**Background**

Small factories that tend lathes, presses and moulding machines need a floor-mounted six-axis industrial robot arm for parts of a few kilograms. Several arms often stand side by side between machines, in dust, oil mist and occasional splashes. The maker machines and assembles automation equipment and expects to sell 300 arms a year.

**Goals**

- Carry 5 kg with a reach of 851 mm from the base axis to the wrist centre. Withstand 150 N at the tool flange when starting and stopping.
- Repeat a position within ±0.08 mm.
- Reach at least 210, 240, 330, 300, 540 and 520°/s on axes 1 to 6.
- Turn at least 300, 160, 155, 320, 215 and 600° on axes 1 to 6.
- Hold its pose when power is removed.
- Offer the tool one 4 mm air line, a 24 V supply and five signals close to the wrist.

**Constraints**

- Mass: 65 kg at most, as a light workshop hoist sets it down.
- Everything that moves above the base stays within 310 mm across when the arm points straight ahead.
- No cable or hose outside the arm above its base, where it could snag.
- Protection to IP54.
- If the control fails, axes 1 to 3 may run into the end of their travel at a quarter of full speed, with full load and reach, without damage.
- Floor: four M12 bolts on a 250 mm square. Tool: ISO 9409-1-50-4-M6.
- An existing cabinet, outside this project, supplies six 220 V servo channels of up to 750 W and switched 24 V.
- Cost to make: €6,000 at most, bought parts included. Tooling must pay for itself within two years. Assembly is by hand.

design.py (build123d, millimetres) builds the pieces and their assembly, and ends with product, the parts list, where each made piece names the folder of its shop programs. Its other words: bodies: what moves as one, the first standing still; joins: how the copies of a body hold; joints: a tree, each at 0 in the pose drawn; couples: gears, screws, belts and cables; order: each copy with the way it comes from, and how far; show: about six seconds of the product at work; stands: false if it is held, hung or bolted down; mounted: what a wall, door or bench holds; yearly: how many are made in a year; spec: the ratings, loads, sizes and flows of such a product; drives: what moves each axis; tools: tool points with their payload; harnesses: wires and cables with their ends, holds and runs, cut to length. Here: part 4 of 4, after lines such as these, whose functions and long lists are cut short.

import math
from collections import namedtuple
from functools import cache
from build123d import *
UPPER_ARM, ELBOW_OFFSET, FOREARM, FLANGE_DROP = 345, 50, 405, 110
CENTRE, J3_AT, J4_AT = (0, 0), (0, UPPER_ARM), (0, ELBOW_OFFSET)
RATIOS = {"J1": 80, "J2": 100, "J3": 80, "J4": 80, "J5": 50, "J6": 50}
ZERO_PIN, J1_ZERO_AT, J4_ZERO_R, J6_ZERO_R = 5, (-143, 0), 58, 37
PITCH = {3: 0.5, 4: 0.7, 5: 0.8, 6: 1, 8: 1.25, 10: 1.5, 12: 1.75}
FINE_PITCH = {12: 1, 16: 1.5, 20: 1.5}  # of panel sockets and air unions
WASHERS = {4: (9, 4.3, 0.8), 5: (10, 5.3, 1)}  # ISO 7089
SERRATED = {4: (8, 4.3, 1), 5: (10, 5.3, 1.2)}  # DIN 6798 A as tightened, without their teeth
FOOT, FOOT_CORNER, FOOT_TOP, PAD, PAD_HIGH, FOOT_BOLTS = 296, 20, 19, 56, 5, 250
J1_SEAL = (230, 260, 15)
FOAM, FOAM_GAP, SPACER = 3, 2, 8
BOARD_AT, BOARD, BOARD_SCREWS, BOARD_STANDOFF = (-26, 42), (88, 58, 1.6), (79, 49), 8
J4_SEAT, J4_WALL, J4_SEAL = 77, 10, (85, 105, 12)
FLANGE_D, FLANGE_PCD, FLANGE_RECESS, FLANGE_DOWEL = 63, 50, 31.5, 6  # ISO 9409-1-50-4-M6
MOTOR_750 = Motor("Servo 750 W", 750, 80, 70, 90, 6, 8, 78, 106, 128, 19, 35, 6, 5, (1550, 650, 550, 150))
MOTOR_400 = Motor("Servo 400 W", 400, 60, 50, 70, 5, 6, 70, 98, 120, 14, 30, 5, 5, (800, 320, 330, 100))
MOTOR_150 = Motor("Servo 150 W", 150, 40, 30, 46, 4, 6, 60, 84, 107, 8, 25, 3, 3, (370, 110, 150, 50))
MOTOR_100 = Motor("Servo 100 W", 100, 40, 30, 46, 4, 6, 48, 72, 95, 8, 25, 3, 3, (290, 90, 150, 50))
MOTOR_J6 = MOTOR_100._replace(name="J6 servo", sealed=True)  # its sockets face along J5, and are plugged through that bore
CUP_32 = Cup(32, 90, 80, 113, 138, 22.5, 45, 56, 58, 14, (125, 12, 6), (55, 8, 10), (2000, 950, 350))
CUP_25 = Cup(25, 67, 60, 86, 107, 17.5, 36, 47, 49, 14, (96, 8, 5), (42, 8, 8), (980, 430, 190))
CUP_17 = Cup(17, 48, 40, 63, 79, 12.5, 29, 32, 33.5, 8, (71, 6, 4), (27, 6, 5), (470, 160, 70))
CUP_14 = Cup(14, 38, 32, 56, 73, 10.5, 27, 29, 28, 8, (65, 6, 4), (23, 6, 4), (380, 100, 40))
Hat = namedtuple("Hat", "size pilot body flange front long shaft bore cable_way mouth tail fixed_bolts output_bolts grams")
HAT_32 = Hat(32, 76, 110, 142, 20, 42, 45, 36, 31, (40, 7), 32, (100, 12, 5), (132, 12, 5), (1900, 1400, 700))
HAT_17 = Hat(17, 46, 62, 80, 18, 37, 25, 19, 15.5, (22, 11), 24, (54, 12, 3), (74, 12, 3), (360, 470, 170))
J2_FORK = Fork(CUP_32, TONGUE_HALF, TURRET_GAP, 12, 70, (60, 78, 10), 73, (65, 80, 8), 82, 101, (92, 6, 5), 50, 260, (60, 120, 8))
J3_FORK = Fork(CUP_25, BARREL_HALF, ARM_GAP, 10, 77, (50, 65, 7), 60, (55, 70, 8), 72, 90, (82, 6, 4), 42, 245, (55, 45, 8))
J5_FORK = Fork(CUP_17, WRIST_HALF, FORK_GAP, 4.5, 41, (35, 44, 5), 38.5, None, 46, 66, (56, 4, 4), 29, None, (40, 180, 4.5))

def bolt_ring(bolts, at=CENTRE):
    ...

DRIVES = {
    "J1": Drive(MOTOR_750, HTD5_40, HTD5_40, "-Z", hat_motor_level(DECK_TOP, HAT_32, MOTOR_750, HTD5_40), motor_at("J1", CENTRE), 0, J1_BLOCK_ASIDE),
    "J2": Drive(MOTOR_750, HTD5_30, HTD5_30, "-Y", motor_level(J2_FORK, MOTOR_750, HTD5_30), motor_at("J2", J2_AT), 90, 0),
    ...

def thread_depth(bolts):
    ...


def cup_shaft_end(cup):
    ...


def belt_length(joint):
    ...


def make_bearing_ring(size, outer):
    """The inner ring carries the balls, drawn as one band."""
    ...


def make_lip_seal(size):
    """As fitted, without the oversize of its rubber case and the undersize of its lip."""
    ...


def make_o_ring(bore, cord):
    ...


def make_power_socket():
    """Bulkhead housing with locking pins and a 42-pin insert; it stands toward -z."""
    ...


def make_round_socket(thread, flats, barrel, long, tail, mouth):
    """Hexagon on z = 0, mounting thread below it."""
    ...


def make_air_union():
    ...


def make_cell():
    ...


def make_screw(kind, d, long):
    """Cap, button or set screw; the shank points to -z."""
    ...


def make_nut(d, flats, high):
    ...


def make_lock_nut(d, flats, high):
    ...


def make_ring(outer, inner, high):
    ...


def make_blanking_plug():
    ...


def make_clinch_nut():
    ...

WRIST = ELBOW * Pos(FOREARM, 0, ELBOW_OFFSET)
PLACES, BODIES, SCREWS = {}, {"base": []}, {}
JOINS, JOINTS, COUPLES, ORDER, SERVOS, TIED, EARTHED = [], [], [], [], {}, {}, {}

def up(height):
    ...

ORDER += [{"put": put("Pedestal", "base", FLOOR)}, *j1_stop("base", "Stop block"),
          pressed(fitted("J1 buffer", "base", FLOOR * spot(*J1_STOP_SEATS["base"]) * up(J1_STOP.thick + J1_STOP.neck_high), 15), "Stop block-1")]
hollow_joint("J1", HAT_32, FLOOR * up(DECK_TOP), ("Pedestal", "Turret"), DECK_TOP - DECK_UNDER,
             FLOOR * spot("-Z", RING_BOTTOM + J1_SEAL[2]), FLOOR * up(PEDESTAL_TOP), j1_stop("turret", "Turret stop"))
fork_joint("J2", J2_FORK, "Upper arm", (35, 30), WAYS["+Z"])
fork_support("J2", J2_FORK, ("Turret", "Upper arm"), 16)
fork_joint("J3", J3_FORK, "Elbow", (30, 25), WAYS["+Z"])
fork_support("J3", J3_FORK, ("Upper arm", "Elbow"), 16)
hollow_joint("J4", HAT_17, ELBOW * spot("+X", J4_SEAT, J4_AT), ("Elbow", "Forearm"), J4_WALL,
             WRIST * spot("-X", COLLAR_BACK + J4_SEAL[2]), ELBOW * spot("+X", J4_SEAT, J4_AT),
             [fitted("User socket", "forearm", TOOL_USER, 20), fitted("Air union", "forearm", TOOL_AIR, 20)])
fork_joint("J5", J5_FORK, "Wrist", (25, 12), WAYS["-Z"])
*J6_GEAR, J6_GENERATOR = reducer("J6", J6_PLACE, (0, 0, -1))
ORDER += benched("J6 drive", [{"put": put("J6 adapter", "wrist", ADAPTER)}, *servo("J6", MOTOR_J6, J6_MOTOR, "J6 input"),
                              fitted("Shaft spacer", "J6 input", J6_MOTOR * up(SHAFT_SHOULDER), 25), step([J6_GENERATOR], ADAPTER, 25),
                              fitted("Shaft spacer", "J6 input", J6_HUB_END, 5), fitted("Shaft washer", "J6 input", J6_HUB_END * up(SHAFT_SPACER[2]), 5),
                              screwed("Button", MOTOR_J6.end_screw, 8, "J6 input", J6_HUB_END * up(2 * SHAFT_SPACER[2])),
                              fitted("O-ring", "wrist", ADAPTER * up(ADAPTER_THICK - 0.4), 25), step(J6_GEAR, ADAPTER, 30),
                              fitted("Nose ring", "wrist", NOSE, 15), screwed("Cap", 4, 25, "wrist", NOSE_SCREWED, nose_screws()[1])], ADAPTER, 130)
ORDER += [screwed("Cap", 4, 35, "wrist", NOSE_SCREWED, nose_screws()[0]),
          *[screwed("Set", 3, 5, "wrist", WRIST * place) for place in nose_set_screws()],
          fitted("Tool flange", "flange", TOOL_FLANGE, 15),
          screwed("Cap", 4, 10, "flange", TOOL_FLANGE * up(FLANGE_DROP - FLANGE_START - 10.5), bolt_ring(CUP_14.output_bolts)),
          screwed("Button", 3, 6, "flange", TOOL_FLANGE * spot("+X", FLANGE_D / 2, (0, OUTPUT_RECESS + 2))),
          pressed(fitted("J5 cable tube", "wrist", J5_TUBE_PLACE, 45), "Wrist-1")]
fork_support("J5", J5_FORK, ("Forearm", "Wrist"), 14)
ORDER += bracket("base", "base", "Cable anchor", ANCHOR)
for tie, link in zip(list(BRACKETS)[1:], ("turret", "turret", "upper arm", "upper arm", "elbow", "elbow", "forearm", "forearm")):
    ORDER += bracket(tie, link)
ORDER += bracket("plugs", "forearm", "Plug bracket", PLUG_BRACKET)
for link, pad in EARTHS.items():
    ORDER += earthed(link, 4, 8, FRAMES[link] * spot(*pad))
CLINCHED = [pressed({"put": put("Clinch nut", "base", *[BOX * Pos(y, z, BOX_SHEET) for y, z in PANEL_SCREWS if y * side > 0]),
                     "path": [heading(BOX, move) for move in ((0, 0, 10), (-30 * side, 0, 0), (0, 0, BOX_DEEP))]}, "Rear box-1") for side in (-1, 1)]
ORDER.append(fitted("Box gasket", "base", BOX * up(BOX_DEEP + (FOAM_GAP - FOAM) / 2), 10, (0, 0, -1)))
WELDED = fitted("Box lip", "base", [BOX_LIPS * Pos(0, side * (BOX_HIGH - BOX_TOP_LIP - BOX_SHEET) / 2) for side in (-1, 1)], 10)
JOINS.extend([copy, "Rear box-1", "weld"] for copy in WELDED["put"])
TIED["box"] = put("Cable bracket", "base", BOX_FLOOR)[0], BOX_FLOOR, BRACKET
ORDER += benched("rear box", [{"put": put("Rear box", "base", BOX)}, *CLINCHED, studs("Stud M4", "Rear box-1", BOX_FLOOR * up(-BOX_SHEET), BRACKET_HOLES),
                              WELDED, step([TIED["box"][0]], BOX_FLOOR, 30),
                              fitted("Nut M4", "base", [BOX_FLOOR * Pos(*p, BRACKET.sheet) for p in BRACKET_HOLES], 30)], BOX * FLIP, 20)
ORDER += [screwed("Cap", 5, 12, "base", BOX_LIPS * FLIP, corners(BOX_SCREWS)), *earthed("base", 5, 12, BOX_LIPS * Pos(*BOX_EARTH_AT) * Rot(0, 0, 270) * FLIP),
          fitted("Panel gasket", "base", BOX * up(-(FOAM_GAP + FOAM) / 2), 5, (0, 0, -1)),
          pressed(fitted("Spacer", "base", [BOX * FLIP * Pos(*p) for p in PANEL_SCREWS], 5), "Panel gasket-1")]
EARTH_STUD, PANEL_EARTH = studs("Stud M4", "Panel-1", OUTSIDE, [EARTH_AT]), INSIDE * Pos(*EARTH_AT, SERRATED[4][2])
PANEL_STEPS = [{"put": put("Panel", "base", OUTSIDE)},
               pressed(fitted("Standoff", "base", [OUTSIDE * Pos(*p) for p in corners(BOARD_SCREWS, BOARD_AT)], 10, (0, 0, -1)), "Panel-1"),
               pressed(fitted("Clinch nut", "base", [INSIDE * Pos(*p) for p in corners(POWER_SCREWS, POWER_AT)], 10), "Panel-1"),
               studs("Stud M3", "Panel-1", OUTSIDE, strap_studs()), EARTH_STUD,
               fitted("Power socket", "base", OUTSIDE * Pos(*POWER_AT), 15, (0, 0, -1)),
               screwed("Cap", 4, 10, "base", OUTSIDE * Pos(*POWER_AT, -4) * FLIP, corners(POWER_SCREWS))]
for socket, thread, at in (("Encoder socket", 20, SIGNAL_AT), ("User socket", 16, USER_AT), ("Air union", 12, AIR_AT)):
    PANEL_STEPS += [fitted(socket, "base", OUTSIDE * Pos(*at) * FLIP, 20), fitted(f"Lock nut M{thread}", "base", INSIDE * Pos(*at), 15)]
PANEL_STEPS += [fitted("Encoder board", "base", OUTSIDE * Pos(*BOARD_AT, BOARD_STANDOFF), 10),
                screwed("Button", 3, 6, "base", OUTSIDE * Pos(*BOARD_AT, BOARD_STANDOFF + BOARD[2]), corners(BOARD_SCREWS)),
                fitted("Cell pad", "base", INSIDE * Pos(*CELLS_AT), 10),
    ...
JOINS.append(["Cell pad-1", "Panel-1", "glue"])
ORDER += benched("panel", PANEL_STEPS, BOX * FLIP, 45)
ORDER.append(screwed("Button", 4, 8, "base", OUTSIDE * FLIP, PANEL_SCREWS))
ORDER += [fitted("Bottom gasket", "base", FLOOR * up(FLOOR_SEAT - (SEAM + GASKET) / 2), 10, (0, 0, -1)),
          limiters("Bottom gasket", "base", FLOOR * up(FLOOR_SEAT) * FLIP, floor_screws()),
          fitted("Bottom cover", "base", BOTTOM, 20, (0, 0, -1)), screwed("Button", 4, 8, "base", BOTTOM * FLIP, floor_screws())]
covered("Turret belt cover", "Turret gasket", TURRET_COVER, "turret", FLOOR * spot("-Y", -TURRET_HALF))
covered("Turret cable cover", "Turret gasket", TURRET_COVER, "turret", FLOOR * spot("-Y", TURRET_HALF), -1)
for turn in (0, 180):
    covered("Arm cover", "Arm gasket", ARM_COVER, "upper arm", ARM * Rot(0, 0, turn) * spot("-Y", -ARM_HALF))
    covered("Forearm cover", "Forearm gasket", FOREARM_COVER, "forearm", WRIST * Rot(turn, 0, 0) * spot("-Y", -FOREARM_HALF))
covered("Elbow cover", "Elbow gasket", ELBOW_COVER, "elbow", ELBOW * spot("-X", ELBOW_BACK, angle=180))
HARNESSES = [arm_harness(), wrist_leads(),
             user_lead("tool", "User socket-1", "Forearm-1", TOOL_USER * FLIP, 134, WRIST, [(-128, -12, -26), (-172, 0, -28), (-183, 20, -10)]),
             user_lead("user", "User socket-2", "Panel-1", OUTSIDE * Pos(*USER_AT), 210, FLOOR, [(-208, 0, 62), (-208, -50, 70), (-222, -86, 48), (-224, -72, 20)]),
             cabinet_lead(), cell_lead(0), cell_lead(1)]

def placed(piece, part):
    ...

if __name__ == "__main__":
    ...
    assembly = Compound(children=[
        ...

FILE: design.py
        *placed("J3 bearing inner ring", make_bearing_ring(J3_FORK.bearing, outer=False)),  # J3 bearing inner ring
        *placed("J3 bearing outer ring", make_bearing_ring(J3_FORK.bearing, outer=True)),  # J3 bearing outer ring
        *placed("J5 bearing inner ring", make_bearing_ring(J5_FORK.bearing, outer=False)),  # J5 bearing inner ring
        *placed("J5 bearing outer ring", make_bearing_ring(J5_FORK.bearing, outer=True)),  # J5 bearing outer ring
        *placed("J1 lip seal", make_lip_seal(J1_SEAL)),  # J1 lip seal
        *placed("J2 lip seal", make_lip_seal(J2_FORK.seal)),  # J2 lip seal
        *placed("J3 lip seal", make_lip_seal(J3_FORK.seal)),  # J3 lip seal
        *placed("J4 lip seal", make_lip_seal(J4_SEAL)),  # J4 lip seal
        *placed("O-ring", make_o_ring(CUP_14.pilot, 1)),  # O-ring
        *placed("Power socket", make_power_socket()),  # Power socket
        *placed("Encoder socket", make_round_socket(20, 25, 23, 22, 12, 19)),  # Encoder socket
        *placed("User socket", make_round_socket(16, 19, 12, 14, 13, 9)),  # User socket
        *placed("Air union", make_air_union()),  # Air union
        *placed("Cell", make_cell()),  # Cell
        *placed("Lock nut M20", make_nut(20, 24, 3)),  # Lock nut M20
        *placed("Lock nut M16", make_nut(16, 19, 3)),  # Lock nut M16
        *placed("Lock nut M12", make_nut(12, 14, 3)),  # Lock nut M12
        *placed("Nut M4", make_nut(4, 7, 3.2)),  # Nut M4
        *placed("Washer M4", make_ring(*WASHERS[4])),  # Washer M4
        *placed("Washer M5", make_ring(*WASHERS[5])),  # Washer M5
        *placed("Standoff", make_ring(4.2, 3, BOARD_STANDOFF)),  # Standoff
        *placed("Clinch nut", make_clinch_nut()),  # Clinch nut
        *placed("Stud M3", make_ring(3, 0, 8)),  # Stud M3
        *placed("Stud M4", make_ring(4, 0, 10)),  # Stud M4
        *placed("Nylon-insert nut M3", make_lock_nut(3, 5.5, 4)),  # Nylon-insert nut M3
        *placed("Serrated washer M4", make_ring(*SERRATED[4])),  # Serrated washer M4
        *placed("Serrated washer M5", make_ring(*SERRATED[5])),  # Serrated washer M5
        *placed("Blanking plug", make_blanking_plug()),  # Blanking plug
        *placed("Spacer", make_ring(SPACER, WASHERS[4][1], FOAM_GAP)),  # Spacer
        *placed("Button screw M3x6", make_screw("Button", 3, 6)),  # Button screw M3x6
        *placed("Button screw M3x8", make_screw("Button", 3, 8)),  # Button screw M3x8
        *placed("Button screw M4x8", make_screw("Button", 4, 8)),  # Button screw M4x8
        *placed("Button screw M5x12", make_screw("Button", 5, 12)),  # Button screw M5x12
        *placed("Cap screw M3x16", make_screw("Cap", 3, 16)),  # Cap screw M3x16
        *placed("Cap screw M3x25", make_screw("Cap", 3, 25)),  # Cap screw M3x25
        *placed("Cap screw M4x8", make_screw("Cap", 4, 8)),  # Cap screw M4x8
        *placed("Cap screw M4x10", make_screw("Cap", 4, 10)),  # Cap screw M4x10
        *placed("Cap screw M4x12", make_screw("Cap", 4, 12)),  # Cap screw M4x12
        *placed("Cap screw M4x14", make_screw("Cap", 4, 14)),  # Cap screw M4x14
        *placed("Cap screw M4x16", make_screw("Cap", 4, 16)),  # Cap screw M4x16
        *placed("Cap screw M4x20", make_screw("Cap", 4, 20)),  # Cap screw M4x20
        *placed("Cap screw M4x25", make_screw("Cap", 4, 25)),  # Cap screw M4x25
        *placed("Cap screw M4x35", make_screw("Cap", 4, 35)),  # Cap screw M4x35
        *placed("Cap screw M5x12", make_screw("Cap", 5, 12)),  # Cap screw M5x12
        *placed("Cap screw M5x16", make_screw("Cap", 5, 16)),  # Cap screw M5x16
        *placed("Cap screw M5x20", make_screw("Cap", 5, 20)),  # Cap screw M5x20
        *placed("Cap screw M5x30", make_screw("Cap", 5, 30)),  # Cap screw M5x30
        *placed("Cap screw M6x14", make_screw("Cap", 6, 14)),  # Cap screw M6x14
        *placed("Cap screw M6x35", make_screw("Cap", 6, 35)),  # Cap screw M6x35
        *placed("Cap screw M8x20", make_screw("Cap", 8, 20)),  # Cap screw M8x20
        *placed("Cap screw M8x25", make_screw("Cap", 8, 25)),  # Cap screw M8x25
        *placed("Cap screw M10x30", make_screw("Cap", 10, 30)),  # Cap screw M10x30
        *placed("Set screw M3x5", make_screw("Set", 3, 5)),  # Set screw M3x5
        *placed("Set screw M4x6", make_screw("Set", 4, 6)),  # Set screw M4x6
    ])


def made(material, finish, *pieces):
    return {piece: {"folder": piece.lower().replace(" ", "_"), "material": material, "finish": finish} for piece in pieces}


def bought(name, material, finish, grams, threads=()):
    return {"bought": name, "material": material, "finish": finish, "grams": grams, **({"threads": threads} if threads else {})}


def threads(d, start, end, points=(CENTRE,), male=False):
    return [{"male": male, "d": d, "pitch": (PITCH | FINE_PITCH)[d], "from": [*p, start], "to": [*p, end]} for p in points]


def bought_servo(motor):
    name = f"AC servo motor 220 V {motor.watts} W, {motor.frame} mm frame, with 24 V holding brake and 17-bit multi-turn encoder"
    name += ", and shaft seal" * motor.sealed
    end = threads(motor.end_screw, motor.shaft_long, motor.shaft_long - 2.4 * motor.end_screw)
    parts = (("stator", "steel", "black paint", ()), ("rotor", "steel", "steel", end), ("brake", "steel", "dark grey paint", ()), ("encoder", "PBT-GF30", "black plastic", ()))
    return {f"{motor.name} {part}": bought(name, material, finish, grams, tapped) for (part, material, finish, tapped), grams in zip(parts, motor.grams)}


def bought_reducer(joint, unit):
    hollow = isinstance(unit, Hat)
    kind = "hollow shaft type, sealed" if hollow else "cup type, sealed" if joint in DRIVES else "cup type, for a motor's shaft, sealed at its output"
    name = f"strain wave reducer size {unit.size}, {RATIOS[joint]}:1, {kind}, with crossed-roller output bearing"
    if hollow:
        tapped = threads(unit.fixed_bolts[2], 0, 2.4 * unit.fixed_bolts[2], bolt_ring(unit.fixed_bolts)), (), ()
    else:
        screw, end = DRIVES.get(joint, DRIVES["J5"]).motor.end_screw, cup_shaft_end(unit)
        tapped = ((), threads(unit.output_bolts[2], 0, thread_depth(unit.output_bolts), bolt_ring(unit.output_bolts)),
                  threads(screw, end, end - 2.4 * screw) if joint in DRIVES else ())
    return {f"{joint} {part}": bought(name, "steel", "steel", grams, holes)
            for part, grams, holes in zip(("circular spline", "flexspline", "wave generator"), unit.grams, tapped)}


def bought_bearing(joint, number, fork, grams):
    name = "sealed ball bearing {}-2RS, {} x {} x {}".format(number, *fork.bearing)
    return {f"{joint} bearing {ring} ring": bought(name, "bearing steel 100Cr6", "steel", grams / 2) for ring in ("inner", "outer")}


RED, BLACK = "#dc2c16 paint", "#262628 paint"
STANDARDS = {"Cap": "ISO4762", "Button": "ISO7380", "Set": "ISO4026"}
# Rated and peak N m, degrees a second: the reducer's rating, or what the motor leaves after losses where that is less.
# J4's sealed hollow reducer drags 0.25 N m at its input: (0.48 x 40 / 32 - 0.25) x 80 leaves 28 N m, and the motor runs to 5600 of its 6000 rpm.
RATINGS = {"J1": (118, 304, 237), "J2": (137, 333, 267), "J3": (63, 137, 370), "J4": (19, 43, 337), "J5": (12, 34, 600), "J6": (5.4, 18, 588)}

product = {
    "name": "Six-axis industrial robot arm, 5 kg",
    "yearly": 300,
    "pieces": {
        # Pedestal and links are solution treated and aged to T6 before they are milled.
        **made("aluminium A356", BLACK, "Pedestal"),
        **made("aluminium A356", RED, "Turret", "Upper arm", "Elbow", "Forearm", "Wrist",
               "Turret belt cover", "Turret cable cover", "Arm cover", "Elbow cover", "Forearm cover"),
        **made("rubber NBR", "black rubber", "Turret gasket", "Arm gasket", "Elbow gasket", "Forearm gasket", "Bottom gasket", "Cell pad"),
        **made("TPU", "yellow plastic", "Stop buffer", "J1 buffer"),
        **made("foam", "black rubber", "Box gasket", "Panel gasket"),
        **made("steel DC01", BLACK, "Rear box", "Box lip", "Panel", "Battery strap"),
        **made("steel DC01", "zinc steel", "Bottom cover", "Cable bracket", "Pulley cap 69", "Pulley cap 53", "Pulley cap 43", "Pulley cap 36",
               "Shaft spacer", "Shaft washer", "Cable anchor", "Plug bracket"),
        **made("FR4", "green", "Encoder board"),
        **made("mild steel S235", "blackened steel", "Motor plate 80", "Motor plate 60", "Motor plate 40", "Tension block", "Nose ring", "Striker"),
        **made("aluminium 6061-T6", "aluminium", "J1 motor pulley", "J2 motor pulley", "J3 motor pulley", "J4 motor pulley", "Wrist motor pulley",
               "Arm input pulley", "J5 input pulley", "J1 hollow pulley", "J4 hollow pulley", "J6 adapter", "J5 cable tube"),
        **made("steel C45", "blackened steel", "J2 stub", "J3 stub", "J5 stub", "Tool flange", "J2 clamp ring", "J3 clamp ring"),
        **made("steel C45", "chrome", "J1 seal sleeve", "J4 seal sleeve"),
        **made("alloy steel 42CrMo4", "blackened steel", "Stop block", "Turret stop", "Stop dog"),
        **made("acetal (POM)", "white plastic", "J1 cable tube", "J4 cable tube", "J2 stub bush", "J3 stub bush"),
        **bought_servo(MOTOR_750), **bought_servo(MOTOR_400), **bought_servo(MOTOR_150), **bought_servo(MOTOR_100), **bought_servo(MOTOR_J6),
        **bought_reducer("J1", HAT_32), **bought_reducer("J2", CUP_32), **bought_reducer("J3", CUP_25),
        **bought_reducer("J4", HAT_17), **bought_reducer("J5", CUP_17), **bought_reducer("J6", CUP_14),
        **{f"{joint} belt": bought(f"timing belt HTD {belt_length(joint)}-{drive.teeth.pitch}M-{drive.teeth.belt_wide}", "rubber CR", "black rubber",
                                   round(belt_length(joint) * drive.teeth.belt_wide * drive.teeth.pitch / 1300)) for joint, drive in DRIVES.items()},
        **bought_bearing("J2", 6812, J2_FORK, 104), **bought_bearing("J3", 6810, J3_FORK, 52), **bought_bearing("J5", 6707, J5_FORK, 15),
        **{f"{joint} lip seal": bought("radial shaft seal {} x {} x {}".format(*size), "rubber NBR", "black rubber", grams)
           for joint, size, grams in (("J1", J1_SEAL, 110), ("J2", J2_FORK.seal, 12), ("J3", J3_FORK.seal, 9), ("J4", J4_SEAL, 24))},
        "O-ring": {"bought": f"ORING {CUP_14.pilot}x1"},
        "Power socket": bought("heavy-duty bulkhead connector, size 10B, with gasket, 42 crimp contacts and two earth terminals, 250 V 10 A", "aluminium", "grey paint", 190),
        "Encoder socket": bought("M23 panel socket with sealing ring, 17 solder contacts", "brass", "nickel", 55, threads(20, 0, -12, male=True)),
        "User socket": bought("M12 panel socket with sealing ring, 8 solder contacts", "brass", "nickel", 20, threads(16, 0, -13, male=True)),
        "Air union": bought("push-in bulkhead union with sealing ring, for 4 mm hose", "brass", "nickel", 14, threads(12, 0, -14, male=True)),
        "Cell": bought("lithium cell ER14505 3.6 V 2.4 Ah in a shrink sleeve, with leads and plug", "steel", "blue plastic", 19),
        **{f"Lock nut M{d}": bought(f"panel lock nut M{d} x {FINE_PITCH[d]}", "brass", "nickel", d * d / 120, threads(d, 3, 0)) for d in (12, 16, 20)},
        "Nut M4": {"bought": "ISO4032 M4"},
        **{f"Washer M{d}": {"bought": f"ISO7089 M{d}"} for d in WASHERS},
        "Standoff": {"bought": f"STANDOFF M3x{BOARD_STANDOFF}"},
        "Spacer": bought(f"spacer sleeve {SPACER} x 4.3 x {FOAM_GAP}", "steel", "zinc steel", 0.6),
        "Stud M3": {"bought": "STUD M3x8"},
        "Stud M4": {"bought": "STUD M4x10"},
        "Nylon-insert nut M3": {"bought": "ISO10511 M3"},
        **{f"Serrated washer M{d}": bought(f"serrated lock washer DIN 6798 A {SERRATED[d][1]}", "steel", "zinc steel", 0.2) for d in SERRATED},
        "Blanking plug": bought(f"push-in blanking plug for a {ZERO_PIN} mm hole", "LDPE", "black plastic", 0.1),
        "Clinch nut": {"bought": "CLINCH M4"},
        **{name: {"bought": f"{STANDARDS[kind]} M{d}x{long}"} for name, (kind, d, long) in SCREWS.items()},
    },
    "bodies": BODIES,
    "joins": JOINS,
    "joints": JOINTS,
    "couples": COUPLES,
    "drives": [{"joint": joint, "by": SERVOS[joint][2][:2], "rated": rated, "peak": peak, "speed": speed, "brake": True}
               for joint, (rated, peak, speed) in RATINGS.items()],
    "tools": [{"on": "Tool flange-1", "at": list((WRIST * up(-FLANGE_DROP)).position), "payload_kg": 5}],
    "harnesses": HARNESSES,
    "order": ORDER,
    "show": [{"move": {"J1": -50, "J2": 45, "J3": 10, "J5": -55, "J6": -90}, "seconds": 1.4},
             {"move": {"J1": -20, "J2": -25, "J3": 60, "J5": -35, "J6": 0}, "seconds": 1},
             {"move": {"J1": 70, "J2": 25, "J3": -45, "J4": 90, "J5": -130, "J6": 180}, "seconds": 1.6},
             {"move": {"J1": 40, "J2": 40, "J3": 0, "J4": 0, "J5": -40, "J6": 270}, "seconds": 1.2},
             {"move": {"J1": 0, "J2": 0, "J3": 0, "J4": 0, "J5": 0, "J6": 0}, "seconds": 1.2}],
    "stands": False,
    "mounted": ["Pedestal-1"],
    "spec": {"grams": 53000, "loads": [{"on": "Tool flange-1", "newtons": 150}],
             "mates": [["Tool flange-1", f"PCD {FLANGE_PCD}"], ["Pedestal-1", f"holes {FOOT_BOLTS}"]]},
}
